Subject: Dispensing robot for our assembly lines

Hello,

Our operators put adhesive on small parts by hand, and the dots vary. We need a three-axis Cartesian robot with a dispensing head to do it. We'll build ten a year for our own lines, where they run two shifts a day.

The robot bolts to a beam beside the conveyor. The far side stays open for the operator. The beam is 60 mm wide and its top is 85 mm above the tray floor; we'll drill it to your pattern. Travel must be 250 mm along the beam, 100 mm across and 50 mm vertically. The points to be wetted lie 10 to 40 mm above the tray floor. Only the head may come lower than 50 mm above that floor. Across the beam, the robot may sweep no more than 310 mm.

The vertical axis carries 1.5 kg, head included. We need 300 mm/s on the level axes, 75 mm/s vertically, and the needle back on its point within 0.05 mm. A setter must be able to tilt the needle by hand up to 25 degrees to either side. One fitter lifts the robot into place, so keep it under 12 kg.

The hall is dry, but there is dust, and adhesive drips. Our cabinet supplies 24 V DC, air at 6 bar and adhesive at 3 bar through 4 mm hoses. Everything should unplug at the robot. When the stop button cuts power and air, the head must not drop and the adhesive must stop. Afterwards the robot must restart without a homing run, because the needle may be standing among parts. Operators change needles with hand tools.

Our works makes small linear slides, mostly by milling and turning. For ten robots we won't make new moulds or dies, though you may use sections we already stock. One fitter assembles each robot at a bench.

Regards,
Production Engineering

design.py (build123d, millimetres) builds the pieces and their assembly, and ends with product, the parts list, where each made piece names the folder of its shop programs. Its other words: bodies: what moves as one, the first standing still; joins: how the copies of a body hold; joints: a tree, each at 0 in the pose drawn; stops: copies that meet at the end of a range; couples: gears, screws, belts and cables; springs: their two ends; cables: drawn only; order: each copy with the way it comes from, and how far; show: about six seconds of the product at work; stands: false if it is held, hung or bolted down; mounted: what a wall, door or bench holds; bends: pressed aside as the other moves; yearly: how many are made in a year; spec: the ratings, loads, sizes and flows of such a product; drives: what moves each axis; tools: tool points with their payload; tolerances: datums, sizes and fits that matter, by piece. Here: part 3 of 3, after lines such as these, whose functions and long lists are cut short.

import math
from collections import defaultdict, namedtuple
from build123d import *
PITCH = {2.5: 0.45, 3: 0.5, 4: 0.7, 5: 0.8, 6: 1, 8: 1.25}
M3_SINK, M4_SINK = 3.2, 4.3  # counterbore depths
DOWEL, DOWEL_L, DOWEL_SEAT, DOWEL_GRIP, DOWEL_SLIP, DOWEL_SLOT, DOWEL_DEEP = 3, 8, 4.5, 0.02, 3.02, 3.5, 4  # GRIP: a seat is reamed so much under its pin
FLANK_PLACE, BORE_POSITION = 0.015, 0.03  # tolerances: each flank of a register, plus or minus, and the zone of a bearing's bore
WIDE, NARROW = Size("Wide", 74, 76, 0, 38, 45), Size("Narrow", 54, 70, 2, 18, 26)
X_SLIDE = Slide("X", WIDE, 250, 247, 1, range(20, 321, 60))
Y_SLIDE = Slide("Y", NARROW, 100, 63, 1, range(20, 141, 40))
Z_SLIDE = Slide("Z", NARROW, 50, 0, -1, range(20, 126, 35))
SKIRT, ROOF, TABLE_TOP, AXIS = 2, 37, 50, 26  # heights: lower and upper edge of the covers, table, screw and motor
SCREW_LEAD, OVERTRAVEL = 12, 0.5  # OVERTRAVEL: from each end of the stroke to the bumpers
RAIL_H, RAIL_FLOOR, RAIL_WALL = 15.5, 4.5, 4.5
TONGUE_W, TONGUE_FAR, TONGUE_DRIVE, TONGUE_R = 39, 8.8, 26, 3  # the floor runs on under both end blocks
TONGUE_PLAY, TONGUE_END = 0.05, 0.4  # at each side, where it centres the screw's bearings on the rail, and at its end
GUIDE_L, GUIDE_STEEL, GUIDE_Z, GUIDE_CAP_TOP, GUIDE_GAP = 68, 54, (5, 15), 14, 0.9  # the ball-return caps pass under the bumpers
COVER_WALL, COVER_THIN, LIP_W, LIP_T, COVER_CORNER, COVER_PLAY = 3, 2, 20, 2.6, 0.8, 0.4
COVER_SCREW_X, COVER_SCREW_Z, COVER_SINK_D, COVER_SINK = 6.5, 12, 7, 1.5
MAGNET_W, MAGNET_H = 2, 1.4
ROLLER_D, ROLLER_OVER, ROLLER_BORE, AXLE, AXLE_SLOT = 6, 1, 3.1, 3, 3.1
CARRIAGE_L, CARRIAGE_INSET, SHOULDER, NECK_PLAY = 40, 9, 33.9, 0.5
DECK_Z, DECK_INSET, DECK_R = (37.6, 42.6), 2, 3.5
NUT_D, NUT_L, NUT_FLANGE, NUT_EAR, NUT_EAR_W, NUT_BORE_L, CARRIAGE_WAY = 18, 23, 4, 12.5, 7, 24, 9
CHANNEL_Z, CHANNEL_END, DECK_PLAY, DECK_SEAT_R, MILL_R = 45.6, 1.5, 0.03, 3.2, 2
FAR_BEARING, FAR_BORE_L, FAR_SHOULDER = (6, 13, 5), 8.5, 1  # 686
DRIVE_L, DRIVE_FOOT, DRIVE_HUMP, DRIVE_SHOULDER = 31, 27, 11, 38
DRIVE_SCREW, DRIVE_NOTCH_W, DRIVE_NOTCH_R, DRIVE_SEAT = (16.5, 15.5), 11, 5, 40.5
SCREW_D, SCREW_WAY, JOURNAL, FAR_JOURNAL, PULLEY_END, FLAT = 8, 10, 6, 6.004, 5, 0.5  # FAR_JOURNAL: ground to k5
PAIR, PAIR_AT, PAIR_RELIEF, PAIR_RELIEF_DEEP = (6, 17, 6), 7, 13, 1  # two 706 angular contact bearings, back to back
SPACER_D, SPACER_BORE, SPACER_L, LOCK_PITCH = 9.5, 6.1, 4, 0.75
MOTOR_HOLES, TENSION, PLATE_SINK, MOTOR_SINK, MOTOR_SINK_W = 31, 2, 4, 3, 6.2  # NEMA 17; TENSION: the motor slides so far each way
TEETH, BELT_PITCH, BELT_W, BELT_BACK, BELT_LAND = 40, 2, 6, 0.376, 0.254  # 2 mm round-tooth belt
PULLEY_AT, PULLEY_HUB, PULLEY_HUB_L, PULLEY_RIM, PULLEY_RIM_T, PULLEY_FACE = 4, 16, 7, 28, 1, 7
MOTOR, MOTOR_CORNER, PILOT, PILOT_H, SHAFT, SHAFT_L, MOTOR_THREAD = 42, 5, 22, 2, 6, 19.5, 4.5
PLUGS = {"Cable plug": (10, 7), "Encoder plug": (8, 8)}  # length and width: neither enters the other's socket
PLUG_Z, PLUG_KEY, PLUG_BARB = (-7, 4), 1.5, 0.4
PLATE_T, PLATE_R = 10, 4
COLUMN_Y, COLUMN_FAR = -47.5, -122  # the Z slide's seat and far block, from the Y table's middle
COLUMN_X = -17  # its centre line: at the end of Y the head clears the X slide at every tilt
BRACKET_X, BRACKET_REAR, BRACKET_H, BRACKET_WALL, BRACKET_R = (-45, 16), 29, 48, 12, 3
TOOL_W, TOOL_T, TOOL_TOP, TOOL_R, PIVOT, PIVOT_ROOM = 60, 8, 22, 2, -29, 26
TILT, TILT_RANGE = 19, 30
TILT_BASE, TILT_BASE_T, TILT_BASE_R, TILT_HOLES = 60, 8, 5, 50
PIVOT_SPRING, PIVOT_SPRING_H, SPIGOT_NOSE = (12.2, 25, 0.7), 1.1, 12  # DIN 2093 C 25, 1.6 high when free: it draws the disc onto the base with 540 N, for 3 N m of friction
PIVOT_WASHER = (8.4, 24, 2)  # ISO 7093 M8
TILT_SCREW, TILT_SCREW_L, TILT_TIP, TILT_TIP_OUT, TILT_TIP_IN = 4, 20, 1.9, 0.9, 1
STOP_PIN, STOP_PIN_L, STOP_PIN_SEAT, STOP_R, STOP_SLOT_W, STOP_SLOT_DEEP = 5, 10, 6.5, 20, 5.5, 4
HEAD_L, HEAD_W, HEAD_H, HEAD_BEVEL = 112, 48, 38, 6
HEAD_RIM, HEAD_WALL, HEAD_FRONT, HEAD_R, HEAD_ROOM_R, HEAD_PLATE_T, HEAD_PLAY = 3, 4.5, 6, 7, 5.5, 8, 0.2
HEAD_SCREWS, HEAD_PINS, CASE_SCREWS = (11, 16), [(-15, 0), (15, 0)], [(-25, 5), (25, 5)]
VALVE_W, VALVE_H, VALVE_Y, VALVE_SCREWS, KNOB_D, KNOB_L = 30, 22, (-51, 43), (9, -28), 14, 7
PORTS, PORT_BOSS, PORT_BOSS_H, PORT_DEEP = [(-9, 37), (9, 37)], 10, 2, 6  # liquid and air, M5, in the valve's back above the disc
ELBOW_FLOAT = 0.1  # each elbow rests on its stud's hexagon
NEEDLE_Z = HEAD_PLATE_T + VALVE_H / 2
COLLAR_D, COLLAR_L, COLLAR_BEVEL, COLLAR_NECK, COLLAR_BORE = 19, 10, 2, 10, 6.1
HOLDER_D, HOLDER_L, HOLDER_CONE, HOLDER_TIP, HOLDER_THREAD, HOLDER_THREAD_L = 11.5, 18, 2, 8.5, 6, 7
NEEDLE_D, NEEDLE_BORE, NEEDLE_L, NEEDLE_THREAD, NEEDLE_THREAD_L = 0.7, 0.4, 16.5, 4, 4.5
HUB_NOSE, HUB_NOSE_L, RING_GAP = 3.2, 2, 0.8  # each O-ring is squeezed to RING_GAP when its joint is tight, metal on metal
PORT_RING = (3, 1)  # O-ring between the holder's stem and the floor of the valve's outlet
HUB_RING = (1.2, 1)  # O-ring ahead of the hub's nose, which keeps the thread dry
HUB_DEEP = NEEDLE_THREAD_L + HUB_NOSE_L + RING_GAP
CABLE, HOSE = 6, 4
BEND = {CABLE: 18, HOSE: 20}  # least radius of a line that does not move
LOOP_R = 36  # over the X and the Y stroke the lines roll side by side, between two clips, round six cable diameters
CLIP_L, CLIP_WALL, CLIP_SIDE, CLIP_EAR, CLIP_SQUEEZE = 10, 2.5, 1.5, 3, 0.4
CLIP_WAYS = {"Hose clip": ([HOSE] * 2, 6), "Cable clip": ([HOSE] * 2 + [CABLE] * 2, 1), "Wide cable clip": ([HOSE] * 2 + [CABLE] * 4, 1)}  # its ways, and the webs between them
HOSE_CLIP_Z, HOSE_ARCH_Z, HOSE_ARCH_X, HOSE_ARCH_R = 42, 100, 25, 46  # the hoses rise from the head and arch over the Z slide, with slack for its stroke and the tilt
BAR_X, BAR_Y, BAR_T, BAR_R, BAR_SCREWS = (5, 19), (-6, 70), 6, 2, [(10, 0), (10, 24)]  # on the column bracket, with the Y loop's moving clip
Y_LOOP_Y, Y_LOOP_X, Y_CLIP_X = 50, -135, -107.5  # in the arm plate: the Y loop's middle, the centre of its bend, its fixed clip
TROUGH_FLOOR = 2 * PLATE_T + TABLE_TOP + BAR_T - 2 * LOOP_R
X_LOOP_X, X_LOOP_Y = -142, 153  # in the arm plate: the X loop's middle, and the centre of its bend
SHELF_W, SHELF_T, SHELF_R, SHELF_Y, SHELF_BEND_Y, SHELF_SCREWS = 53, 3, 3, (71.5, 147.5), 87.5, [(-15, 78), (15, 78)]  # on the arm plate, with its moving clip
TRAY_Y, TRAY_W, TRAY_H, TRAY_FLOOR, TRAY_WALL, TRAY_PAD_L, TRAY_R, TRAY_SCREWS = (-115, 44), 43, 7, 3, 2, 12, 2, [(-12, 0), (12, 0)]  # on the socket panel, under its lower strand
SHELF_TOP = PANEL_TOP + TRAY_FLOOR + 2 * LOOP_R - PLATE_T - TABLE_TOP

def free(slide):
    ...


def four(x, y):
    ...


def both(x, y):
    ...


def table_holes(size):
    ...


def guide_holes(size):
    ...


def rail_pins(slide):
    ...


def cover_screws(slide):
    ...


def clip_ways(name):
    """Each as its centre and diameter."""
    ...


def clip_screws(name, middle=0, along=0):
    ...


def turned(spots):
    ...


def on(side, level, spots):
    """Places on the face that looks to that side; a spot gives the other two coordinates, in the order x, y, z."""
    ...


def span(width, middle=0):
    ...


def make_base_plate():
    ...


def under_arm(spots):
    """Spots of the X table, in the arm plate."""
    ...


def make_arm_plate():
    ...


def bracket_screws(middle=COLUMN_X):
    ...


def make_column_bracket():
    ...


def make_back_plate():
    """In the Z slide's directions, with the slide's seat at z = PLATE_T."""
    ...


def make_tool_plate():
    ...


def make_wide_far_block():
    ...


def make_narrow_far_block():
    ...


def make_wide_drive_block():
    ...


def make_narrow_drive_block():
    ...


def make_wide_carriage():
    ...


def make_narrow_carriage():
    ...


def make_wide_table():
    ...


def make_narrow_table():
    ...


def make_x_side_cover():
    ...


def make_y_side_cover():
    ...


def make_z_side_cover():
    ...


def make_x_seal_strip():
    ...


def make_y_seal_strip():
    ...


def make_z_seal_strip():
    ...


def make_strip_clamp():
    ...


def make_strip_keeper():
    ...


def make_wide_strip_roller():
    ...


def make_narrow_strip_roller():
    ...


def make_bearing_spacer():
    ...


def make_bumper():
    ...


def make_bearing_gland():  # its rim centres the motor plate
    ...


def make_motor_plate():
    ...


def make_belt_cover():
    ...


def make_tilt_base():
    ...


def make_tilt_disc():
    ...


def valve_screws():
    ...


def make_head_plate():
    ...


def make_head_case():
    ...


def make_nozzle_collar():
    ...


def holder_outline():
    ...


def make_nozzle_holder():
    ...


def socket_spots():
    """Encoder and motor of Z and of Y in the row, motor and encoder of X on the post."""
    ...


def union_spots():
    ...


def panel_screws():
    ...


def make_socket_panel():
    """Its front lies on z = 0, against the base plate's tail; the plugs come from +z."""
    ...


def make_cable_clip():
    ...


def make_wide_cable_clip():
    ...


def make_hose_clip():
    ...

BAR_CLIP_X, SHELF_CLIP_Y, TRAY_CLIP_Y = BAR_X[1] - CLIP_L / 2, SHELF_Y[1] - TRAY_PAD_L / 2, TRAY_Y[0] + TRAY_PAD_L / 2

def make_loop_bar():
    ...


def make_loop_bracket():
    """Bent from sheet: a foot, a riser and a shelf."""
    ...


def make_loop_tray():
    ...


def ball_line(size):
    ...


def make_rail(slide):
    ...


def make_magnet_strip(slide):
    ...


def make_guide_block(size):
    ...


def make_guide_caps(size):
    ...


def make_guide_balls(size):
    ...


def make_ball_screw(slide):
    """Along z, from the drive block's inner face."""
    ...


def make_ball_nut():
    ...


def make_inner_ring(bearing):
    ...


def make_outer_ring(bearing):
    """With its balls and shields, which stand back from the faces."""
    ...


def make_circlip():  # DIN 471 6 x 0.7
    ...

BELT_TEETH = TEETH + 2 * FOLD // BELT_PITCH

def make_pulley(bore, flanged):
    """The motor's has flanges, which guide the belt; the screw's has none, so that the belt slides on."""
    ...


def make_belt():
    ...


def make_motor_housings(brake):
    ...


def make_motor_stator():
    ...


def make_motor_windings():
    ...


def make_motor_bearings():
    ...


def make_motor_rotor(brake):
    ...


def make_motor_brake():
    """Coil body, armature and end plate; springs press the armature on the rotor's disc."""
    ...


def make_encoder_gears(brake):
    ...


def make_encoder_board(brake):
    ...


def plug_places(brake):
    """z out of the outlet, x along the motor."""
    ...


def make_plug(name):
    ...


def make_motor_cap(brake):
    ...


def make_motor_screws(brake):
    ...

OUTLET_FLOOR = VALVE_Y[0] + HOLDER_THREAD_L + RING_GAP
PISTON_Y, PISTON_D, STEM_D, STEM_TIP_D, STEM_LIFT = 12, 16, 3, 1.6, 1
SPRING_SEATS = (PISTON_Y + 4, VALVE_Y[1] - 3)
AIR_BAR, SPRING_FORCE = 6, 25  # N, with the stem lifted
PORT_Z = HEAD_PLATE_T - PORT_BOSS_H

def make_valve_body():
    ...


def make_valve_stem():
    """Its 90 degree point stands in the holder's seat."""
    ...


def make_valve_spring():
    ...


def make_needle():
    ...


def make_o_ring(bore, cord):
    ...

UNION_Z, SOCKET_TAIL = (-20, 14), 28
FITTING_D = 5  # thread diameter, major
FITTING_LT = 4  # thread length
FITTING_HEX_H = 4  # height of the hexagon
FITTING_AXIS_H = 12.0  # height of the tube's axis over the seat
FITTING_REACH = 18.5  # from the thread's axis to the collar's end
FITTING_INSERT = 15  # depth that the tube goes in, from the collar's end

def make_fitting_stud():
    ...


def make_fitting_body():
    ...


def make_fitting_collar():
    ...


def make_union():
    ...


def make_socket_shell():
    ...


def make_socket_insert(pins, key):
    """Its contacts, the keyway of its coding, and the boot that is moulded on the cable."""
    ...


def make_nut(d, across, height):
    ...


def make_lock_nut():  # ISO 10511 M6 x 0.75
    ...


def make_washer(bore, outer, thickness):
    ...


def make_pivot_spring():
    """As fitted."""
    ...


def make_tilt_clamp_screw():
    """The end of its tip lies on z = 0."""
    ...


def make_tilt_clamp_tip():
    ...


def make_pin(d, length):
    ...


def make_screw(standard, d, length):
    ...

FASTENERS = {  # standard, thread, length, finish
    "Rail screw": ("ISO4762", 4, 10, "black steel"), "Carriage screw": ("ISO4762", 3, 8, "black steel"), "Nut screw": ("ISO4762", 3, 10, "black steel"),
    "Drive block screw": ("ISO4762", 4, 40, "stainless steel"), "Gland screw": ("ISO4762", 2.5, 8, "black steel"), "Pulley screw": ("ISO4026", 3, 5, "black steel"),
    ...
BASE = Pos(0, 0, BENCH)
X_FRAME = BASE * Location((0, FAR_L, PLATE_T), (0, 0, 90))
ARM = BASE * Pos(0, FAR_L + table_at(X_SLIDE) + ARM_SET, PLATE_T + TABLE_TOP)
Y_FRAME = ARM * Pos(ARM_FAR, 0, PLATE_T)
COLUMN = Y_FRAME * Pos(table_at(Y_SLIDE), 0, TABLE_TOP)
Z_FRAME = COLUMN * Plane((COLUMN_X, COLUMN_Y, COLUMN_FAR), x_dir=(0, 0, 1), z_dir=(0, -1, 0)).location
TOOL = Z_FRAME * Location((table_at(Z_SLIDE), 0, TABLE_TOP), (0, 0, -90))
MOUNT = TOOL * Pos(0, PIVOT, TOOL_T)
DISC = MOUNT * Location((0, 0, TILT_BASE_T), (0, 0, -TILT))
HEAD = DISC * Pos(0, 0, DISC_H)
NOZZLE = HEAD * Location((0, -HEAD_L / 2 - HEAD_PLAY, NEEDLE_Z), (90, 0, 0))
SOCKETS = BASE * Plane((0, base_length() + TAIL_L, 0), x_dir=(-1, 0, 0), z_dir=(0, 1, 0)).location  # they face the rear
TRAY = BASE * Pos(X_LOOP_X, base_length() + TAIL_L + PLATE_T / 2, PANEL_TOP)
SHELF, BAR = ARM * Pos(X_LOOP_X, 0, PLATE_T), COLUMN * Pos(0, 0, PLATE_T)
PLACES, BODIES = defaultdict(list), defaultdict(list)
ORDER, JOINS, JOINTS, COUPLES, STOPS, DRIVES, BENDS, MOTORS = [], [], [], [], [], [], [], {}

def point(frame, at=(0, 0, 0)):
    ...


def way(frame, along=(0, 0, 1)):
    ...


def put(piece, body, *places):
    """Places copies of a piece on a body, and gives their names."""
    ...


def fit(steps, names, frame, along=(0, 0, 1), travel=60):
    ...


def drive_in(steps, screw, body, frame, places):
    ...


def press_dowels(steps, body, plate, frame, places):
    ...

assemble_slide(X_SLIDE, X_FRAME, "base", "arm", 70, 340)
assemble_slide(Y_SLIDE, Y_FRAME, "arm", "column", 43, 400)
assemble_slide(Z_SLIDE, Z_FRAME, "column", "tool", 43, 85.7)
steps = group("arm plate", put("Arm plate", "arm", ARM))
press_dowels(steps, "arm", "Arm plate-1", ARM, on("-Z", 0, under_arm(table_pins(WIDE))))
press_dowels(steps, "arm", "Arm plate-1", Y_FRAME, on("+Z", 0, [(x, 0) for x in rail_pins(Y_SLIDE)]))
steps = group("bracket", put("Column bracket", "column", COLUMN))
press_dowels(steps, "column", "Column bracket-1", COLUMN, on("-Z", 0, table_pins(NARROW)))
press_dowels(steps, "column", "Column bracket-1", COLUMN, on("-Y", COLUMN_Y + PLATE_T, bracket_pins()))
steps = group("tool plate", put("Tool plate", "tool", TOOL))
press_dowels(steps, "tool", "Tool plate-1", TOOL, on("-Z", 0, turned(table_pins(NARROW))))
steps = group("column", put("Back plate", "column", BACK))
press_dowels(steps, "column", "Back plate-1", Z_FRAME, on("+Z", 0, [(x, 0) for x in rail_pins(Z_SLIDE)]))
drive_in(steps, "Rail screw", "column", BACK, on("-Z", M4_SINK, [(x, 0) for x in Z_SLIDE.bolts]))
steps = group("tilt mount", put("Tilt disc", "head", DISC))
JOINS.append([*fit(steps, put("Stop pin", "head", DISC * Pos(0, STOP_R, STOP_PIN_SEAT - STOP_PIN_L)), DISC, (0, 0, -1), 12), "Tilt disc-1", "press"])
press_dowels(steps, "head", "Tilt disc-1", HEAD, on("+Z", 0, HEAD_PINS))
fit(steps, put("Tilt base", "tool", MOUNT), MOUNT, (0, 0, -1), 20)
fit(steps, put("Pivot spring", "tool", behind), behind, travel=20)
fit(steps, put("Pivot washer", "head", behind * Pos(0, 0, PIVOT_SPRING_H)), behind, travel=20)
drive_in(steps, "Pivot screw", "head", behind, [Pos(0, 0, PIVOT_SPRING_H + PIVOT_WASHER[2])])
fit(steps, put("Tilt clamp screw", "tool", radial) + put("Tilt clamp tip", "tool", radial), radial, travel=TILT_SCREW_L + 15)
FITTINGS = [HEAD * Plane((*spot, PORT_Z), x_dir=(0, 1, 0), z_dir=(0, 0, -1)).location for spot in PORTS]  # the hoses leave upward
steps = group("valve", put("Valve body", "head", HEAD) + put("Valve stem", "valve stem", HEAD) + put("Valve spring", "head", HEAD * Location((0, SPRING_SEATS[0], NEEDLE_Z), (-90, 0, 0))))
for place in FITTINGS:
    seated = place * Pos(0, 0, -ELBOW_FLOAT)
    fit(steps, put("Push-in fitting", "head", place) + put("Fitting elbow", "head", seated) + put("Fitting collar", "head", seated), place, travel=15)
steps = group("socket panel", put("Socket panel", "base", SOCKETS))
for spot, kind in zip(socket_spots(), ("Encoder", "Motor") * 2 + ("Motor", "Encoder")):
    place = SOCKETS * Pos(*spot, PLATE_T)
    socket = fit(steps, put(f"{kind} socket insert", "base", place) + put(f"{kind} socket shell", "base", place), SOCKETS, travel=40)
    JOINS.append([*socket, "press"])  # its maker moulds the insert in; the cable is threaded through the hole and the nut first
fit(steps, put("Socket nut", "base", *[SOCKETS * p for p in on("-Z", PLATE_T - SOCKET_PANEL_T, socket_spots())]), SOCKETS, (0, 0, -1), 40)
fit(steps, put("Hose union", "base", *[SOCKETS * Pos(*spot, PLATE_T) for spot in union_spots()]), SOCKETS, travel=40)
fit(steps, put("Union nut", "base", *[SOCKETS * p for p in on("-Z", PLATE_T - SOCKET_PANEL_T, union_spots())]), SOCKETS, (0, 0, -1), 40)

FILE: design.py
CLIPS = {  # the lines run along each clip's y
    "X fixed": ("Wide cable clip", "base", TRAY * Pos(0, TRAY_CLIP_Y, TRAY_FLOOR)),
    "X moving": ("Wide cable clip", "arm", ARM * Pos(X_LOOP_X, SHELF_CLIP_Y, SHELF_TOP)),
    "Y fixed": ("Cable clip", "arm", ARM * Location((Y_CLIP_X, Y_LOOP_Y, TROUGH_FLOOR), (0, 0, 90))),
    "Y moving": ("Cable clip", "column", BAR * Location((BAR_CLIP_X, Y_LOOP_Y, BAR_T), (0, 0, 90))),
    "arch": ("Hose clip", "column", COLUMN * Location((COLUMN_X, COLUMN_Y + PLATE_T + BRACKET_WALL, HOSE_CLIP_Z), (-90, 0, 0)))}


def fit_clip(name):
    kind, body, place = CLIPS[name]
    fit(ORDER, put(kind, body, place), place, travel=15)
    drive_in(ORDER, "Hose clip screw" if kind == "Hose clip" else "Cable clip screw", body, place, on("+Z", CLIP_EAR, clip_screws(kind)))


# the robot, from the base out
ORDER.append({"put": put("Base plate", "base", BASE)})
press_dowels(ORDER, "base", "Base plate-1", X_FRAME, on("+Z", 0, [(x, 0) for x in rail_pins(X_SLIDE)]))
fit(ORDER, ["@X slide"], BASE)
drive_in(ORDER, "Rail screw", "base", X_FRAME, on("-Z", M4_SINK - PLATE_T, [(x, 0) for x in X_SLIDE.bolts]))
fit(ORDER, ["@socket panel"], SOCKETS)
drive_in(ORDER, "Bracket screw", "base", SOCKETS, on("+Z", PLATE_T, panel_screws()))
fit(ORDER, put("Loop tray", "base", TRAY), TRAY)
drive_in(ORDER, "Tray screw", "base", TRAY, on("+Z", TRAY_FLOOR, TRAY_SCREWS))
fit_clip("X fixed")
fit(ORDER, ["@arm plate"], BASE)
drive_in(ORDER, "Plate screw", "arm", ARM, on("+Z", PLATE_T - M4_SINK, under_arm(table_holes(WIDE))))
fit(ORDER, ["@Y slide"], BASE)
drive_in(ORDER, "Rail screw", "arm", Y_FRAME, on("-Z", M4_SINK - PLATE_T, [(x, 0) for x in Y_SLIDE.bolts]))
fit(ORDER, ["@bracket"], BASE)
drive_in(ORDER, "Plate screw", "column", COLUMN, on("+Z", PLATE_T - M4_SINK, table_holes(NARROW)))
fit(ORDER, ["@column"], Z_FRAME)
drive_in(ORDER, "Bracket screw", "column", COLUMN, on("+Y", COLUMN_Y + PLATE_T + BRACKET_WALL, bracket_screws()))
fit(ORDER, ["@tool plate"], TOOL)
drive_in(ORDER, "Tool plate screw", "tool", TOOL, on("+Z", TOOL_T - M4_SINK, turned(table_holes(NARROW))))
fit(ORDER, ["@tilt mount"], TOOL)
drive_in(ORDER, "Head screw", "tool", MOUNT, on("+Z", TILT_BASE_T - M4_SINK, four(TILT_HOLES / 2, TILT_HOLES / 2)))
fit(ORDER, put("Head plate", "head", HEAD), HEAD)
drive_in(ORDER, "Head screw", "head", HEAD, on("+Z", HEAD_PLATE_T - M4_SINK, four(*HEAD_SCREWS)))
fit(ORDER, ["@valve"], HEAD)
drive_in(ORDER, "Valve screw", "head", HEAD, on("+Z", HEAD_PLATE_T + VALVE_H - M3_SINK, valve_screws()))
fit(ORDER, put("Port O-ring", "head", HEAD * Location((0, OUTLET_FLOOR - RING_GAP / 2, NEEDLE_Z), (90, 0, 0))), NOZZLE, travel=35)
fit(ORDER, put("Nozzle collar", "head", NOZZLE), NOZZLE, travel=30)
fit(ORDER, put("Nozzle holder", "head", NOZZLE * Pos(0, 0, COLLAR_L)), NOZZLE, travel=35)
fit(ORDER, put("Hub O-ring", "head", NOZZLE * Pos(0, 0, COLLAR_L + HOLDER_L - HUB_DEEP + RING_GAP / 2)), NOZZLE, travel=12)
fit(ORDER, put("Needle", "head", NOZZLE * Pos(0, 0, COLLAR_L + HOLDER_L)), NOZZLE, travel=12)
fit(ORDER, put("Head case", "head", HEAD), HEAD)
for side, x in (("-X", -HEAD_W / 2), ("+X", HEAD_W / 2)):
    drive_in(ORDER, "Case screw", "head", HEAD, on(side, x, CASE_SCREWS))
for axis, body, cap in (("X", "base", "Motor cap-1"), ("Y", "arm", "Motor cap-2"), ("Z", "column", "Brake motor cap-1")):
    for plug, place in zip(PLUGS, plug_places(axis == "Z")):  # with the plugs at their ends
        JOINS.append([*fit(ORDER, put(plug, body, MOTORS[axis] * place), MOTORS[axis] * place, travel=12), cap, "snap"])
for piece, body, frame, seats in (("Loop bracket", "arm", SHELF, on("+Z", SHELF_T, SHELF_SCREWS)), ("Loop bar", "column", BAR, on("+Z", BAR_T - M3_SINK, BAR_SCREWS))):
    fit(ORDER, put(piece, body, frame), frame, travel=30)
    drive_in(ORDER, "Loop screw", body, frame, seats)
for name in ("X moving", "Y fixed", "Y moving", "arch"):
    fit_clip(name)

JOINTS.append({"name": "tilt", "type": "hinge", "on": "tool", "moves": "head", "at": point(DISC), "axis": way(DISC),
               "range": [TILT - TILT_RANGE, TILT + TILT_RANGE], "after": {"Z": Z_SLIDE.stroke}, "holds_by": ["Tilt base-1", "Tilt disc-1"]})  # the pivot spring presses them together, and the clamp screw locks them
STOPS.extend({"joint": "tilt", "at": at, "between": ["Stop pin-1", "Tilt base-1"]} for at in JOINTS[-1]["range"])
JOINTS.append({"name": "valve", "type": "slide", "on": "head", "moves": "valve stem", "at": point(HEAD, (0, 0, NEEDLE_Z)), "axis": way(HEAD, (0, 1, 0)), "range": [0, STEM_LIFT]})
AIR_THRUST = round(AIR_BAR / 10 * math.pi / 4 * (PISTON_D**2 - STEM_D**2))  # N: air lifts the stem, its spring shuts it
DRIVES.append({"joint": "valve", "by": ["Valve body-1", "Valve stem-1"], "rated": AIR_THRUST - SPRING_FORCE, "peak": AIR_THRUST, "speed": 100})


# ================================================================ cables and hoses
# The lanes through the clips, from the first: liquid, air, Z's encoder and motor, Y's encoder and motor.
RIGHT, REAR, UP = Vector(1, 0, 0), Vector(0, 1, 0), Vector(0, 0, 1)


def spot_in(frame, *at):
    return (frame * Pos(*at)).position


def laid(body, bend, *corners):
    """A line on one body from corner to corner, rounded to the bend radius, as (body, point, direction)."""
    ways = [(b - a).normalized() for a, b in zip(corners, corners[1:])]
    through = [(body, corners[0], ways[0])]
    for at, before, after in zip(corners[1:], ways, ways[1:]):
        back = bend * math.tan(math.radians(before.get_angle(after)) / 2)
        through += [(body, at - before * back, before), (body, at + after * back, after)]
    return through + [(body, corners[-1], ways[-1])]


def route(d, finish, through):
    kept = [b for a, b in zip([None] + through, through) if a is None or (b[1] - a[1]).length > 1]
    return {"d": d, "finish": finish, "through": [[body, [round(v, 2) for v in at], [round(v, 4) for v in along]] for body, at, along in kept]}


def in_clip(name, lane):
    """The two ends of one of a clip's ways."""
    kind, _, place = CLIPS[name]
    x, d = clip_ways(kind)[lane]
    return [spot_in(place, x, y, (d - CLIP_SQUEEZE) / 2) for y in span(CLIP_L)]


def outlet(axis, k):
    """Inside the plug; k: 0 the motor's cable, 1 the encoder's."""
    return spot_in(MOTORS[axis] * plug_places(axis == "Z")[k], 0, 0, PLUG_Z[0] + 3)


def tail(lane):
    """Inside the union or socket where a line ends; X's own two follow the six of the loop."""
    spot = (union_spots() + socket_spots())[lane]
    return spot_in(SOCKETS, *spot, PLATE_T + (UNION_Z[0] + FITTING_INSERT if lane < 2 else 4 - SOCKET_TAIL))


def x_loop(lane, d):
    """From the shelf round to the tray, back under it, and across to the panel."""
    top, (front, rear), end, bend = in_clip("X moving", lane)[1], in_clip("X fixed", lane), tail(lane), BEND[d]
    centre = Vector(top.X, spot_in(ARM, 0, X_LOOP_Y, 0).Y, top.Z - LOOP_R)
    loop = [("base", centre + UP * LOOP_R, REAR), ("base", centre + REAR * LOOP_R, -UP), ("base", centre - UP * LOOP_R, -REAR)]
    aside = abs(end.X - top.X)
    angle = math.acos(max(1 - aside / (2 * bend), 0))
    slant, across = aside / math.tan(angle), spot_in(SOCKETS, 0, 0, PLATE_T - SOCKET_TAIL).Y - bend * math.tan(angle / 2) - (CABLE + 1) * max(lane - 3, 0)
    turn, under = front - REAR * bend, front - UP * 2 * bend
    return loop + laid("base", bend, rear, turn, turn - UP * 2 * bend, under + REAR * 6, Vector(top.X, under.Y + 34, end.Z),
                       Vector(top.X, across - slant, end.Z), Vector(end.X, across, end.Z), end)


def y_loop(lane, d):
    """From the bar round to the trough, up out of it and back to the shelf."""
    (right, left), (front, rear), bend = in_clip("Y fixed", lane), in_clip("X moving", lane), BEND[d]
    low = Vector(spot_in(ARM, Y_LOOP_X, 0, 0).X, left.Y, left.Z)
    loop = [("arm", low + (UP - RIGHT) * LOOP_R, -UP), ("arm", low, RIGHT)]
    turn, back = right + RIGHT * bend, right.Y + 25 + 4 * lane
    return loop + laid("arm", bend, left, turn, Vector(turn.X, back, front.Z), Vector(front.X, back, front.Z), rear) + x_loop(lane, d)


def x_cable(k):
    start, end = outlet("X", k), tail(6 + k)
    over = [start + Vector(-27, 28, 15)] * k
    return route(CABLE, "black rubber", laid("base", BEND[CABLE], start, start - RIGHT * (32 - 5 * k), *over, end - REAR * 11, end))

def y_cable(k):
    lane = 5 - k
    start, (front, rear) = outlet("Y", k), in_clip("X moving", lane)
    return route(CABLE, "black rubber", laid("arm", BEND[CABLE], start, start + REAR * (38 - 9 * k), front - REAR * (21 + 8 * k) + UP, rear) + x_loop(lane, CABLE))


def z_cable(k):
    """Up in front of the Y slide, over it, and into the clip on the bar."""
    lane = 3 - k
    start, (right, left) = outlet("Z", k), in_clip("Y moving", lane)
    turn = start + REAR * (8 + BEND[CABLE])
    over = Vector(right.X + 39 - 8 * k, turn.Y, right.Z + 3 - 14 * k)
    return route(CABLE, "black rubber", laid("column", BEND[CABLE], start, turn, over, Vector(over.X, right.Y - 28, over.Z), Vector(over.X, right.Y, right.Z), left) + y_loop(lane, CABLE))


def hose(k):
    """k: 0 the liquid, 1 the air."""
    (top, foot), (right, left), fitting, bend = in_clip("arch", k), in_clip("Y moving", k), FITTINGS[k], BEND[HOSE]
    rise = [("head", spot_in(fitting, x, 0, FITTING_AXIS_H - ELBOW_FLOAT), Vector(way(fitting, (1, 0, 0)))) for x in (FITTING_REACH - FITTING_INSERT, FITTING_REACH + 2 * HOSE)]
    summit = Vector(top.X, top.Y, spot_in(COLUMN, 0, 0, HOSE_ARCH_Z).Z)
    front = Vector(rise[0][1].X + HOSE_ARCH_X, rise[0][1].Y, summit.Z)
    arch = laid("column", HOSE_ARCH_R, front - UP * HOSE_ARCH_R, front, summit, top)
    turn = right + RIGHT * (bend + 6 * k)
    down = laid("column", bend, top, foot - UP * bend, turn + Vector(0, -32 - 9 * k, 1), turn, left)
    return route(HOSE, "clear", rise + arch + down + y_loop(k, HOSE))


def copies(name, piece):
    return [place * piece for place in PLACES[name]]


def screws(name):
    return copies(name, make_screw(*FASTENERS[name][:3]))


if __name__ == "__main__":
    assembly = Compound(children=[
        *copies("Base plate", make_base_plate()),  # Base plate
        *copies("Arm plate", make_arm_plate()),  # Arm plate
        *copies("Column bracket", make_column_bracket()),  # Column bracket
        *copies("Back plate", make_back_plate()),  # Back plate
        *copies("Tool plate", make_tool_plate()),  # Tool plate
        *copies("Wide far block", make_wide_far_block()),  # Wide far block
        *copies("Wide drive block", make_wide_drive_block()),  # Wide drive block
        *copies("Wide carriage", make_wide_carriage()),  # Wide carriage
        *copies("Wide table", make_wide_table()),  # Wide table
        *copies("Wide roller axle", make_pin(AXLE, WIDE.axle)),  # Wide roller axle
        *copies("Narrow far block", make_narrow_far_block()),  # Narrow far block
        *copies("Narrow drive block", make_narrow_drive_block()),  # Narrow drive block
        *copies("Narrow carriage", make_narrow_carriage()),  # Narrow carriage
        *copies("Narrow table", make_narrow_table()),  # Narrow table
        *copies("Narrow roller axle", make_pin(AXLE, NARROW.axle)),  # Narrow roller axle
        *copies("X side cover", make_x_side_cover()),  # X side cover
        *copies("X seal strip", make_x_seal_strip()),  # X seal strip
        *copies("X magnet strip", make_magnet_strip(X_SLIDE)),  # X magnet strip
        *copies("X guide rail", make_rail(X_SLIDE)),  # X guide rail
        *copies("X guide block", make_guide_block(WIDE)),  # X guide block
        *copies("X guide end caps", make_guide_caps(WIDE)),  # X guide end caps
        *copies("X guide balls", make_guide_balls(WIDE)),  # X guide balls
        *copies("X ball screw", make_ball_screw(X_SLIDE)),  # X ball screw
        *copies("X ball nut", make_ball_nut()),  # X ball nut
        *copies("Y side cover", make_y_side_cover()),  # Y side cover
        *copies("Y seal strip", make_y_seal_strip()),  # Y seal strip
        *copies("Y magnet strip", make_magnet_strip(Y_SLIDE)),  # Y magnet strip
        *copies("Y guide rail", make_rail(Y_SLIDE)),  # Y guide rail
        *copies("Y guide block", make_guide_block(NARROW)),  # Y guide block
        *copies("Y guide end caps", make_guide_caps(NARROW)),  # Y guide end caps
        *copies("Y guide balls", make_guide_balls(NARROW)),  # Y guide balls
        *copies("Y ball screw", make_ball_screw(Y_SLIDE)),  # Y ball screw
        *copies("Y ball nut", make_ball_nut()),  # Y ball nut
        *copies("Z side cover", make_z_side_cover()),  # Z side cover
        *copies("Z seal strip", make_z_seal_strip()),  # Z seal strip
        *copies("Z magnet strip", make_magnet_strip(Z_SLIDE)),  # Z magnet strip
        *copies("Z guide rail", make_rail(Z_SLIDE)),  # Z guide rail
        *copies("Z guide block", make_guide_block(NARROW)),  # Z guide block
        *copies("Z guide end caps", make_guide_caps(NARROW)),  # Z guide end caps
        *copies("Z guide balls", make_guide_balls(NARROW)),  # Z guide balls
        *copies("Z ball screw", make_ball_screw(Z_SLIDE)),  # Z ball screw
        *copies("Z ball nut", make_ball_nut()),  # Z ball nut
        *copies("Strip clamp", make_strip_clamp()),  # Strip clamp
        *copies("Strip keeper", make_strip_keeper()),  # Strip keeper
        *copies("Wide strip roller", make_wide_strip_roller()),  # Wide strip roller
        *copies("Narrow strip roller", make_narrow_strip_roller()),  # Narrow strip roller
        *copies("Bumper", make_bumper()),  # Bumper
        *copies("Bearing spacer", make_bearing_spacer()),  # Bearing spacer
        *copies("Bearing gland", make_bearing_gland()),  # Bearing gland
        *copies("Motor plate", make_motor_plate()),  # Motor plate
        *copies("Belt cover", make_belt_cover()),  # Belt cover
        *copies("Circlip", make_circlip()),  # Circlip
        *copies("Thrust bearing outer ring", make_outer_ring(PAIR)),  # Thrust bearing outer ring
        *copies("Thrust bearing inner ring", make_inner_ring(PAIR)),  # Thrust bearing inner ring
        *copies("Far bearing outer ring", make_outer_ring(FAR_BEARING)),  # Far bearing outer ring
        *copies("Far bearing inner ring", make_inner_ring(FAR_BEARING)),  # Far bearing inner ring
        *copies("Lock nut", make_lock_nut()),  # Lock nut
        *copies("Screw pulley", make_pulley(PULLEY_END, False)),  # Screw pulley
        *copies("Motor pulley", make_pulley(SHAFT, True)),  # Motor pulley
        *copies("Timing belt", make_belt()),  # Timing belt
        *copies("Motor housings", make_motor_housings(False)),  # Motor housings
        *copies("Motor stator", make_motor_stator()),  # Motor stator
        *copies("Motor windings", make_motor_windings()),  # Motor windings
        *copies("Motor bearings", make_motor_bearings()),  # Motor bearings
        *copies("Motor rotor", make_motor_rotor(False)),  # Motor rotor
        *copies("Motor encoder gears", make_encoder_gears(False)),  # Motor encoder gears
        *copies("Motor encoder board", make_encoder_board(False)),  # Motor encoder board
        *copies("Motor cap", make_motor_cap(False)),  # Motor cap
        *copies("Motor case screws", make_motor_screws(False)),  # Motor case screws
        *copies("Brake motor housings", make_motor_housings(True)),  # Brake motor housings
        *copies("Brake motor stator", make_motor_stator()),  # Brake motor stator
        *copies("Brake motor windings", make_motor_windings()),  # Brake motor windings
        *copies("Brake motor bearings", make_motor_bearings()),  # Brake motor bearings
        *copies("Brake motor rotor", make_motor_rotor(True)),  # Brake motor rotor
        *copies("Brake motor encoder gears", make_encoder_gears(True)),  # Brake motor encoder gears
        *copies("Brake motor encoder board", make_encoder_board(True)),  # Brake motor encoder board
        *copies("Brake motor cap", make_motor_cap(True)),  # Brake motor cap
        *copies("Brake motor case screws", make_motor_screws(True)),  # Brake motor case screws
        *copies("Brake motor brake", make_motor_brake()),  # Brake motor brake
        *copies("Tilt base", make_tilt_base()),  # Tilt base
        *copies("Tilt disc", make_tilt_disc()),  # Tilt disc
        *copies("Head plate", make_head_plate()),  # Head plate
        *copies("Head case", make_head_case()),  # Head case
        *copies("Nozzle collar", make_nozzle_collar()),  # Nozzle collar
        *copies("Nozzle holder", make_nozzle_holder()),  # Nozzle holder
        *copies("Needle", make_needle()),  # Needle
        *copies("Valve body", make_valve_body()),  # Valve body
        *copies("Valve stem", make_valve_stem()),  # Valve stem
        *copies("Valve spring", make_valve_spring()),  # Valve spring
        *copies("Socket panel", make_socket_panel()),  # Socket panel
        *copies("Motor socket shell", make_socket_shell()),  # Motor socket shell
        *copies("Motor socket insert", make_socket_insert(8, 0.9)),  # Motor socket insert
        *copies("Encoder socket shell", make_socket_shell()),  # Encoder socket shell
        *copies("Encoder socket insert", make_socket_insert(5, 2.4)),  # Encoder socket insert
        *copies("Cable plug", make_plug("Cable plug")),  # Cable plug
        *copies("Encoder plug", make_plug("Encoder plug")),  # Encoder plug
        *copies("Cable clip", make_cable_clip()),  # Cable clip
        *copies("Wide cable clip", make_wide_cable_clip()),  # Wide cable clip
        *copies("Hose clip", make_hose_clip()),  # Hose clip
        *copies("Loop bar", make_loop_bar()),  # Loop bar
        *copies("Loop bracket", make_loop_bracket()),  # Loop bracket
        *copies("Loop tray", make_loop_tray()),  # Loop tray
        *copies("Pivot washer", make_washer(*PIVOT_WASHER)),  # Pivot washer
        *copies("Pivot spring", make_pivot_spring()),  # Pivot spring
        *copies("Tilt clamp screw", make_tilt_clamp_screw()),  # Tilt clamp screw
        *copies("Tilt clamp tip", make_tilt_clamp_tip()),  # Tilt clamp tip
        *copies("Push-in fitting", make_fitting_stud()),  # Push-in fitting
        *copies("Fitting elbow", make_fitting_body()),  # Fitting elbow
        *copies("Fitting collar", make_fitting_collar()),  # Fitting collar
        *copies("Port O-ring", make_o_ring(*PORT_RING)),  # Port O-ring
        *copies("Hub O-ring", make_o_ring(*HUB_RING)),  # Hub O-ring
        *copies("Stop pin", make_pin(STOP_PIN, STOP_PIN_L)),  # Stop pin
        *copies("Hose union", make_union()),  # Hose union
        *copies("Union nut", make_nut(12, 15, 2.5)),  # Union nut
        *copies("Socket nut", make_nut(16, 19, 3)),  # Socket nut
        *copies("Dowel", make_pin(DOWEL, DOWEL_L)),  # Dowel
        *screws("Rail screw"),  # Rail screw
        *screws("Carriage screw"),  # Carriage screw
        *screws("Nut screw"),  # Nut screw
        *screws("Drive block screw"),  # Drive block screw
        *screws("Gland screw"),  # Gland screw
        *screws("Pulley screw"),  # Pulley screw
        *screws("Far block screw"),  # Far block screw
        *screws("Cover screw"),  # Cover screw
        *screws("Keeper screw"),  # Keeper screw
        *screws("Clamp screw"),  # Clamp screw
        *screws("Strip set screw"),  # Strip set screw
        *screws("Table screw"),  # Table screw
        *screws("Drive screw"),  # Drive screw
        *screws("Plate screw"),  # Plate screw
        *screws("Bracket screw"),  # Bracket screw
        *screws("Tool plate screw"),  # Tool plate screw
        *screws("Head screw"),  # Head screw
        *screws("Pivot screw"),  # Pivot screw
        *screws("Valve screw"),  # Valve screw
        *screws("Case screw"),  # Case screw
        *screws("Cable clip screw"),  # Cable clip screw
        *screws("Hose clip screw"),  # Hose clip screw
        *screws("Loop screw"),  # Loop screw
        *screws("Tray screw"),  # Tray screw
    ])


# ================================================================ product
def made(folder, material="aluminium 6061-T6", finish="#d6d7d9 anodised aluminium", **more):
    return {"folder": folder, "material": material, "finish": finish, **more}


def bought(name, material, finish, grams, threads=(), **more):
    return {"bought": name, "material": material, "finish": finish, "grams": grams, **({"threads": list(threads)} if threads else {}), **more}


def thread(male, d, start, end, pitch=None):
    return {"male": male, "d": d, "pitch": pitch or PITCH[d], "from": list(start), "to": list(end)}


def flanks(spots, z):
    return [{"at": [x, y, z], "place": FLANK_PLACE} for x, y in spots]


def deck_register(size, play):
    """The four flanks by which the table sits on the carriage."""
    half, z = size.width / 2 - DECK_INSET, sum(DECK_Z) / 2
    ends = [(x, (size.strip / 2 + half) / 2) for x in span(CARRIAGE_L + 2 * play)]
    return {"features": flanks(both(0, half + play) + ends, z)}


def rail_register(seat_x, bore_x, bore):
    """An end block's bore is placed from the seat and the flanks by which the block sits on the rail's tongue."""
    sides, z = both(seat_x, TONGUE_W / 2 + TONGUE_PLAY), (SKIRT + RAIL_FLOOR) / 2
    return {"datums": [[seat_x, 0, RAIL_FLOOR], [*sides[0], z]], "features": flanks(sides, z) + [{"at": [bore_x, 0, AXIS], "d": bore, "size": "H7", "position": BORE_POSITION}]}


TOLERANCES = {}
BLACK = "#2b2c2e anodised aluminium"
FITTING = "push-in elbow M5, 4 mm tube, swivelling, 10 bar"
TILT_CLAMP = f"set screw with brass tip M{TILT_SCREW} x {TILT_SCREW_L}, socket 2"
PIECES = {
    "Base plate": made("base_plate"), "Arm plate": made("arm_plate"), "Column bracket": made("column_bracket"), "Back plate": made("back_plate"), "Tool plate": made("tool_plate"),
    "Strip clamp": made("strip_clamp", "stainless steel 303", "stainless steel"), "Strip keeper": made("strip_keeper"),
    "Bumper": made("bumper", "TPU", "#b8742c rubber"),
    "Bearing spacer": made("bearing_spacer", "stainless steel 303", "stainless steel"), "Bearing gland": made("bearing_gland"),
    "Motor plate": made("motor_plate"), "Belt cover": made("belt_cover", "PA12", "#2a2a2b plastic"),
    "Tilt base": made("tilt_base", finish=BLACK), "Tilt disc": made("tilt_disc", finish=BLACK), "Head plate": made("head_plate", finish=BLACK),
    "Head case": made("head_case", "acetal (POM)", "#262727 plastic"), "Nozzle collar": made("nozzle_collar", finish=BLACK),
    "Nozzle holder": made("nozzle_holder", "stainless steel 303", "stainless steel", threads=[
        thread(True, HOLDER_THREAD, (0, 0, holder_outline()[0][1]), (0, 0, holder_outline()[0][1] + HOLDER_THREAD_L + 2)),
        thread(False, NEEDLE_THREAD, (0, 0, HOLDER_L), (0, 0, HOLDER_L - NEEDLE_THREAD_L - 1))]),
    "Socket panel": made("socket_panel"), "Loop bar": made("loop_bar"), "Loop tray": made("loop_tray"), "Loop bracket": made("loop_bracket", "aluminium 5052-H32"),
    **{name: made(name.lower().replace(" ", "_"), "PA12", "#2a2a2b plastic") for name in CLIP_WAYS},
    "Dowel": {"bought": f"ISO2338 {DOWEL}x{DOWEL_L}"}, "Stop pin": {"bought": f"ISO2338 {STOP_PIN}x{STOP_PIN_L}"}, "Lock nut": {"bought": f"ISO10511 M{JOURNAL}x{LOCK_PITCH}"},
    **{name: {"bought": f"ORING {bore}x{cord}", "material": "rubber FKM"} for name, (bore, cord) in (("Port O-ring", PORT_RING), ("Hub O-ring", HUB_RING))},
    "Cable plug": bought("keyed latching plug, 8 ways, 30 V, 2 A, moulded on its cable", "PA66", "black plastic", 1),
    "Encoder plug": bought("keyed latching signal plug, 5 ways, 30 V, 0.5 A, moulded on its cable", "PA66", "black plastic", 1),
    "Pivot washer": bought("large washer ISO 7093 M8, 8.4 x 24 x 2", "steel", "zinc steel", 6),
    "Pivot spring": bought(f"disc spring 25 x 12.2 x 0.7 to DIN 2093, 1.6 high when free, fitted at {PIVOT_SPRING_H}", "spring steel 51CrV4", "phosphated, dark grey", 2.05),
    "Tilt clamp screw": bought(TILT_CLAMP, "steel, 45H", "black steel", 1.4, [thread(True, TILT_SCREW, (0, 0, TILT_TIP_OUT), (0, 0, TILT_SCREW_L))]),
    "Tilt clamp tip": bought(TILT_CLAMP, "brass", "brass", 0.05),
    "Circlip": bought("shaft circlip DIN 471 6 x 0.7, groove 5.7 x 0.8", "spring steel", "blackened spring steel", 0.14, flexible=True),
    "Thrust bearing outer ring": bought("angular contact ball bearing 706, 6 x 17 x 6", "bearing steel", "ground steel", 4.8),
    "Thrust bearing inner ring": bought("angular contact ball bearing 706, 6 x 17 x 6", "bearing steel", "ground steel", 1.7),
    "Far bearing outer ring": {"bought": "BEARING 686"}, "Far bearing inner ring": {"bought": "BEARING 686"},
    "Timing belt": bought(f"timing belt round-tooth 2 mm, 6 wide, endless, {BELT_TEETH * BELT_PITCH} long, {BELT_TEETH} teeth", "rubber", "black rubber", 1.5, flexible=True),
    "Needle": bought("dispensing needle 22 gauge with M4 hub", "stainless steel 304", "stainless steel", 1.2, [thread(True, NEEDLE_THREAD, (0, 0, 0), (0, 0, -NEEDLE_THREAD_L))]),
    "Push-in fitting": bought(FITTING, "brass", "nickel", 2.5, [thread(True, FITTING_D, (0, 0, 0), (0, 0, -FITTING_LT))]),
    "Fitting elbow": bought(FITTING, "pbt", "black plastic", 2.6), "Fitting collar": bought(FITTING, "pom", "black plastic", 0.14),
    "Hose union": bought("push-in bulkhead union M12x1, 4 mm tube, 10 bar", "brass", "nickel", 18, [thread(True, 12, (0, 0, 0), (0, 0, UNION_Z[0] + 4), 1)]),
    "Union nut": bought("bulkhead union's nut M12x1, 15 across flats, 2.5 high", "brass", "nickel", 1.7, [thread(False, 12, (0, 0, 0), (0, 0, 2.5), 1)]),
    "Socket nut": bought("panel socket's nut M16x1.5, 19 across flats, 3 high", "brass", "nickel", 2.8, [thread(False, 16, (0, 0, 0), (0, 0, 3), 1.5)]),
    **{name: {"bought": f"{standard} M{d}x{length}", "finish": finish} for name, (standard, d, length, finish) in FASTENERS.items()},
}
for kind, coding, rating in (("Motor", "A, 8", "30 V, 2 A"), ("Encoder", "B, 5", "60 V, 4 A")):  # a motor's lead fits no encoder's socket
    socket = f"circular connector M12 {coding} pins, panel, front mount, {rating}, moulded on its cable"
    PIECES[f"{kind} socket shell"] = bought(socket, "brass", "nickel", 18, [thread(True, 16, (0, 0, 0), (0, 0, -15), 1.5)])
    PIECES[f"{kind} socket insert"] = bought(socket, "PA66", "black plastic", 4)
VALVE = f"needle dispensing valve with long stem and single-acting air cylinder, {PISTON_D} bore, {AIR_BAR} bar, shut by its spring"
PIECES["Valve body"] = bought(VALVE, "aluminium 6061", "aluminium", 150, [thread(False, HOLDER_THREAD, (0, VALVE_Y[0], NEEDLE_Z), (0, OUTLET_FLOOR, NEEDLE_Z))]
                              + [thread(False, FITTING_D, (*spot, PORT_Z), (*spot, PORT_Z + PORT_DEEP)) for spot in PORTS])
PIECES["Valve stem"] = bought(VALVE, "stainless steel 303", "stainless steel", 10)
PIECES["Valve spring"] = bought(VALVE, "spring steel", "spring steel", 1.5)
for name, bore, flanges, grams in (("Screw pulley", PULLEY_END, "no flanges", 14), ("Motor pulley", SHAFT, "two flanges", 15)):
    PIECES[name] = bought(f"timing pulley GT2, {TEETH} teeth, 6 mm belt, bore {bore}, {flanges}", "aluminium 6061", "aluminium", grams, [
        thread(False, 3, (x * bore / 2, y * bore / 2, PULLEY_HUB_L / 2), (x * PULLEY_HUB / 2, y * PULLEY_HUB / 2, PULLEY_HUB_L / 2)) for x, y in ((1, 0), (0, 1))])
for size in (WIDE, NARROW):
    for part in ("far block", "drive block", "carriage", "table"):
        PIECES[f"{size.name} {part}"] = made(f"{size.name} {part}".lower().replace(" ", "_"))
    TOLERANCES.update({f"{size.name} carriage": deck_register(size, 0), f"{size.name} table": deck_register(size, DECK_PLAY),
                       f"{size.name} far block": rail_register(-TONGUE_FAR / 2, -FAR_BORE_L / 2, FAR_BEARING[1]),
                       f"{size.name} drive block": rail_register(DRIVE_FOOT / 2, PAIR_AT + PAIR[2], PAIR[1])})
    PIECES[f"{size.name} roller axle"] = {"bought": f"ISO2338 {AXLE}x{size.axle}"}
    PIECES[f"{size.name} strip roller"] = made(f"{size.name.lower()}_strip_roller", "acetal (POM)", "white plastic")
for slide in (X_SLIDE, Y_SLIDE, Z_SLIDE):
    name, size, length = slide.name, slide.size, free(slide)
    width = size.width - 2 * COVER_WALL
    PIECES[f"{name} side cover"] = made(f"{name.lower()}_side_cover", "aluminium 6063-T6")
    PIECES[f"{name} seal strip"] = made(f"{name.lower()}_seal_strip", "stainless spring steel 301", "stainless steel", flexible=True)
    PIECES[f"{name} magnet strip"] = bought(f"flexible magnet strip {MAGNET_W} x {MAGNET_H}, {length} long", "rubber magnet", "black rubber", round(length * 0.01, 1))
    guide = f"linear guide, U rail {width} x {RAIL_H} with caged-ball block, {length} long, tongues ground to {TONGUE_W} h8"
    rail_mm3 = length * (width * RAIL_FLOOR + 2 * RAIL_WALL * (RAIL_H - RAIL_FLOOR)) + (TONGUE_FAR + TONGUE_DRIVE) * TONGUE_W * RAIL_FLOOR
    PIECES[f"{name} guide rail"] = bought(guide, "stainless steel 440C", "blackened steel", round(rail_mm3 * 0.0075), [
        *[thread(False, 4, (x, y, 0), (x, y, RAIL_FLOOR)) for x, y in [(x, 0) for x in slide.bolts] + both(length + DRIVE_SCREW[0], DRIVE_SCREW[1])],
        *[thread(False, 3, (x, side * width / 2, COVER_SCREW_Z), (x, side * (width / 2 - RAIL_WALL), COVER_SCREW_Z)) for x in cover_screws(slide) for side in (-1, 1)]])
    PIECES[f"{name} guide block"] = bought(guide, "stainless steel 440C", "ground steel", round((2 * ball_line(size) - 4) * GUIDE_STEEL * 0.077),
                                           [thread(False, 3, (x, y, GUIDE_Z[1]), (x, y, GUIDE_Z[1] - 5)) for x, y in guide_holes(size)])
    PIECES[f"{name} guide end caps"] = bought(guide, "acetal", "#2f6b45 plastic", round(ball_line(size) * 0.33))
    PIECES[f"{name} guide balls"] = bought(guide, "stainless steel 440C", "chrome", 7.4)
    spindle = f"ball screw and nut {SCREW_D} x {SCREW_LEAD}, thread {length} long, 2.2 kN"
    PIECES[f"{name} ball screw"] = bought(spindle, "bearing steel", "bright steel", round(0.36 * length + 14), [
        thread(True, SCREW_D, (0, 0, -length), (0, 0, 0), SCREW_LEAD), thread(True, JOURNAL, (0, 0, PAIR_AT + 2 * PAIR[2] + 1), (0, 0, DRIVE_L), LOCK_PITCH)])
    PIECES[f"{name} ball nut"] = bought(spindle, "bearing steel", "grey steel", 42, [thread(False, SCREW_D, (0, 0, -NUT_FLANGE), (0, 0, NUT_L), SCREW_LEAD)])
for kind, brake in (("Motor", 0), ("Brake motor", 1)):
    unit = "closed-loop stepper motor 42 mm, 24 V, 1.5 A, 0.3 N m, with absolute encoder" + " and power-off brake" * brake
    PIECES[f"{kind} housings"] = bought(unit, "die-cast aluminium", "#b4b3ad paint", 75 + 45 * brake,
                                        [thread(False, 3, (x, y, 0), (x, y, -MOTOR_THREAD)) for x, y in four(MOTOR_HOLES / 2, MOTOR_HOLES / 2)])
    for part, material, finish, grams in (("stator", "laminated steel", "#3a3a3a paint", 155), ("windings", "copper", "copper", 35), ("bearings", "bearing steel", "ground steel", 8),
                                          ("rotor", "steel", "ground steel", 95 + 18 * brake), ("encoder gears", "acetal", "white plastic", 10), ("encoder board", "FR4", "green plastic", 4),
                                          ("cap", "PBT", "#2c2d30 plastic", 32), ("case screws", "steel", "nickel", 3)):
        PIECES[f"{kind} {part}"] = bought(unit, material, finish, grams)
PIECES["Brake motor brake"] = bought(unit, "steel", "zinc steel", 110)

product = {
    "name": "Cantilever XYZ dispensing robot",
    "yearly": 10,
    "pieces": PIECES,
    "bodies": {"base": BODIES["base"], **BODIES},
    "joins": JOINS,
    "joints": JOINTS,
    "stops": STOPS,
    "couples": COUPLES,
    "bends": BENDS,
    "springs": [{"copy": "Valve spring-1", "from": ["valve stem", point(HEAD, (0, SPRING_SEATS[0], NEEDLE_Z))], "to": ["head", point(HEAD, (0, SPRING_SEATS[1], NEEDLE_Z))]}],
    "drives": DRIVES,
    "tools": [{"on": "Tool plate-1", "at": point(NOZZLE, (0, 0, COLLAR_L + HOLDER_L + NEEDLE_L)), "payload_kg": 1.5}],
    # Supply, from the cabinet (24 V 300 W unit, a fuse for each rail, three-axis driver and stop relay, left out), through the six M12 sockets:
    #   main rail 24 V, 6 A: the driver's three outputs, each two phases of 1.5 A, on pins 1 to 4 of a motor cable (A-coded, 2 A a pin); pin 8 earths the case.
    #   valve rail 24 V, 0.5 A: two 3/2 solenoid valves of 0.1 A in the cabinet, shut and venting without current. One, on a transistor output of the
    #   driver's controller, sends 6 bar down the air hose and opens the needle valve; the other keeps 3 bar on the adhesive's reservoir.
    #   The stop button, or the door of the guard round the robot, drops the relay, which cuts both rails and the brake's output:
    #   the axes stop, both hoses are vented, and the needle valve's spring shuts it.
    #   control rail 24 V, 0.5 A: the driver's logic, and the Z brake (0.08 A, shut without current) on pins 5 and 6 of the Z motor cable.
    #   encoder rail 5 V, 0.1 A each, from the driver: supply and serial data on the three encoder cables (B-coded). There are no limit switches and no fan.
    #   Each cable and hose comes off at its plug or fitting, its clips and the panel.
    "cables": [line(k) for line in (x_cable, y_cable, z_cable, hose) for k in (0, 1)],
    "order": ORDER,
    "tolerances": TOLERANCES,
    "show": [{"move": {"Z": 50}, "seconds": 0.7}, {"move": {"X": -245, "Y": -60}, "seconds": 1.2}, {"move": {"Z": 0}, "seconds": 0.7},
             {"move": {"Y": 35, "valve": STEM_LIFT}, "seconds": 0.6}, {"move": {"X": -150}, "seconds": 0.6}, {"move": {"Y": -60}, "seconds": 0.6},
             {"move": {"Z": 50, "valve": 0}, "seconds": 0.7}, {"move": {"X": 0, "Y": 0}, "seconds": 0.8}, {"move": {"Z": 0}, "seconds": 0.7}],
    "stands": False,
    "mounted": ["Base plate-1"],
    "spec": {"grams": 8800,
             "volts": 24,
             # The air has no outlet of its own: it ends under the valve's piston and goes back by its hose, so only the liquid is listed
             "flows": [{"of": "adhesive", "bar": 3, "in": point(FITTINGS[0], (0, 0, FITTING_HEX_H)), "out": point(NOZZLE, (0, 0, COLLAR_L + HOLDER_L + NEEDLE_L - 1)),
                        "open": {"valve": STEM_LIFT}, "shut": {"valve": 0}, "bore": NEEDLE_BORE}]},
}
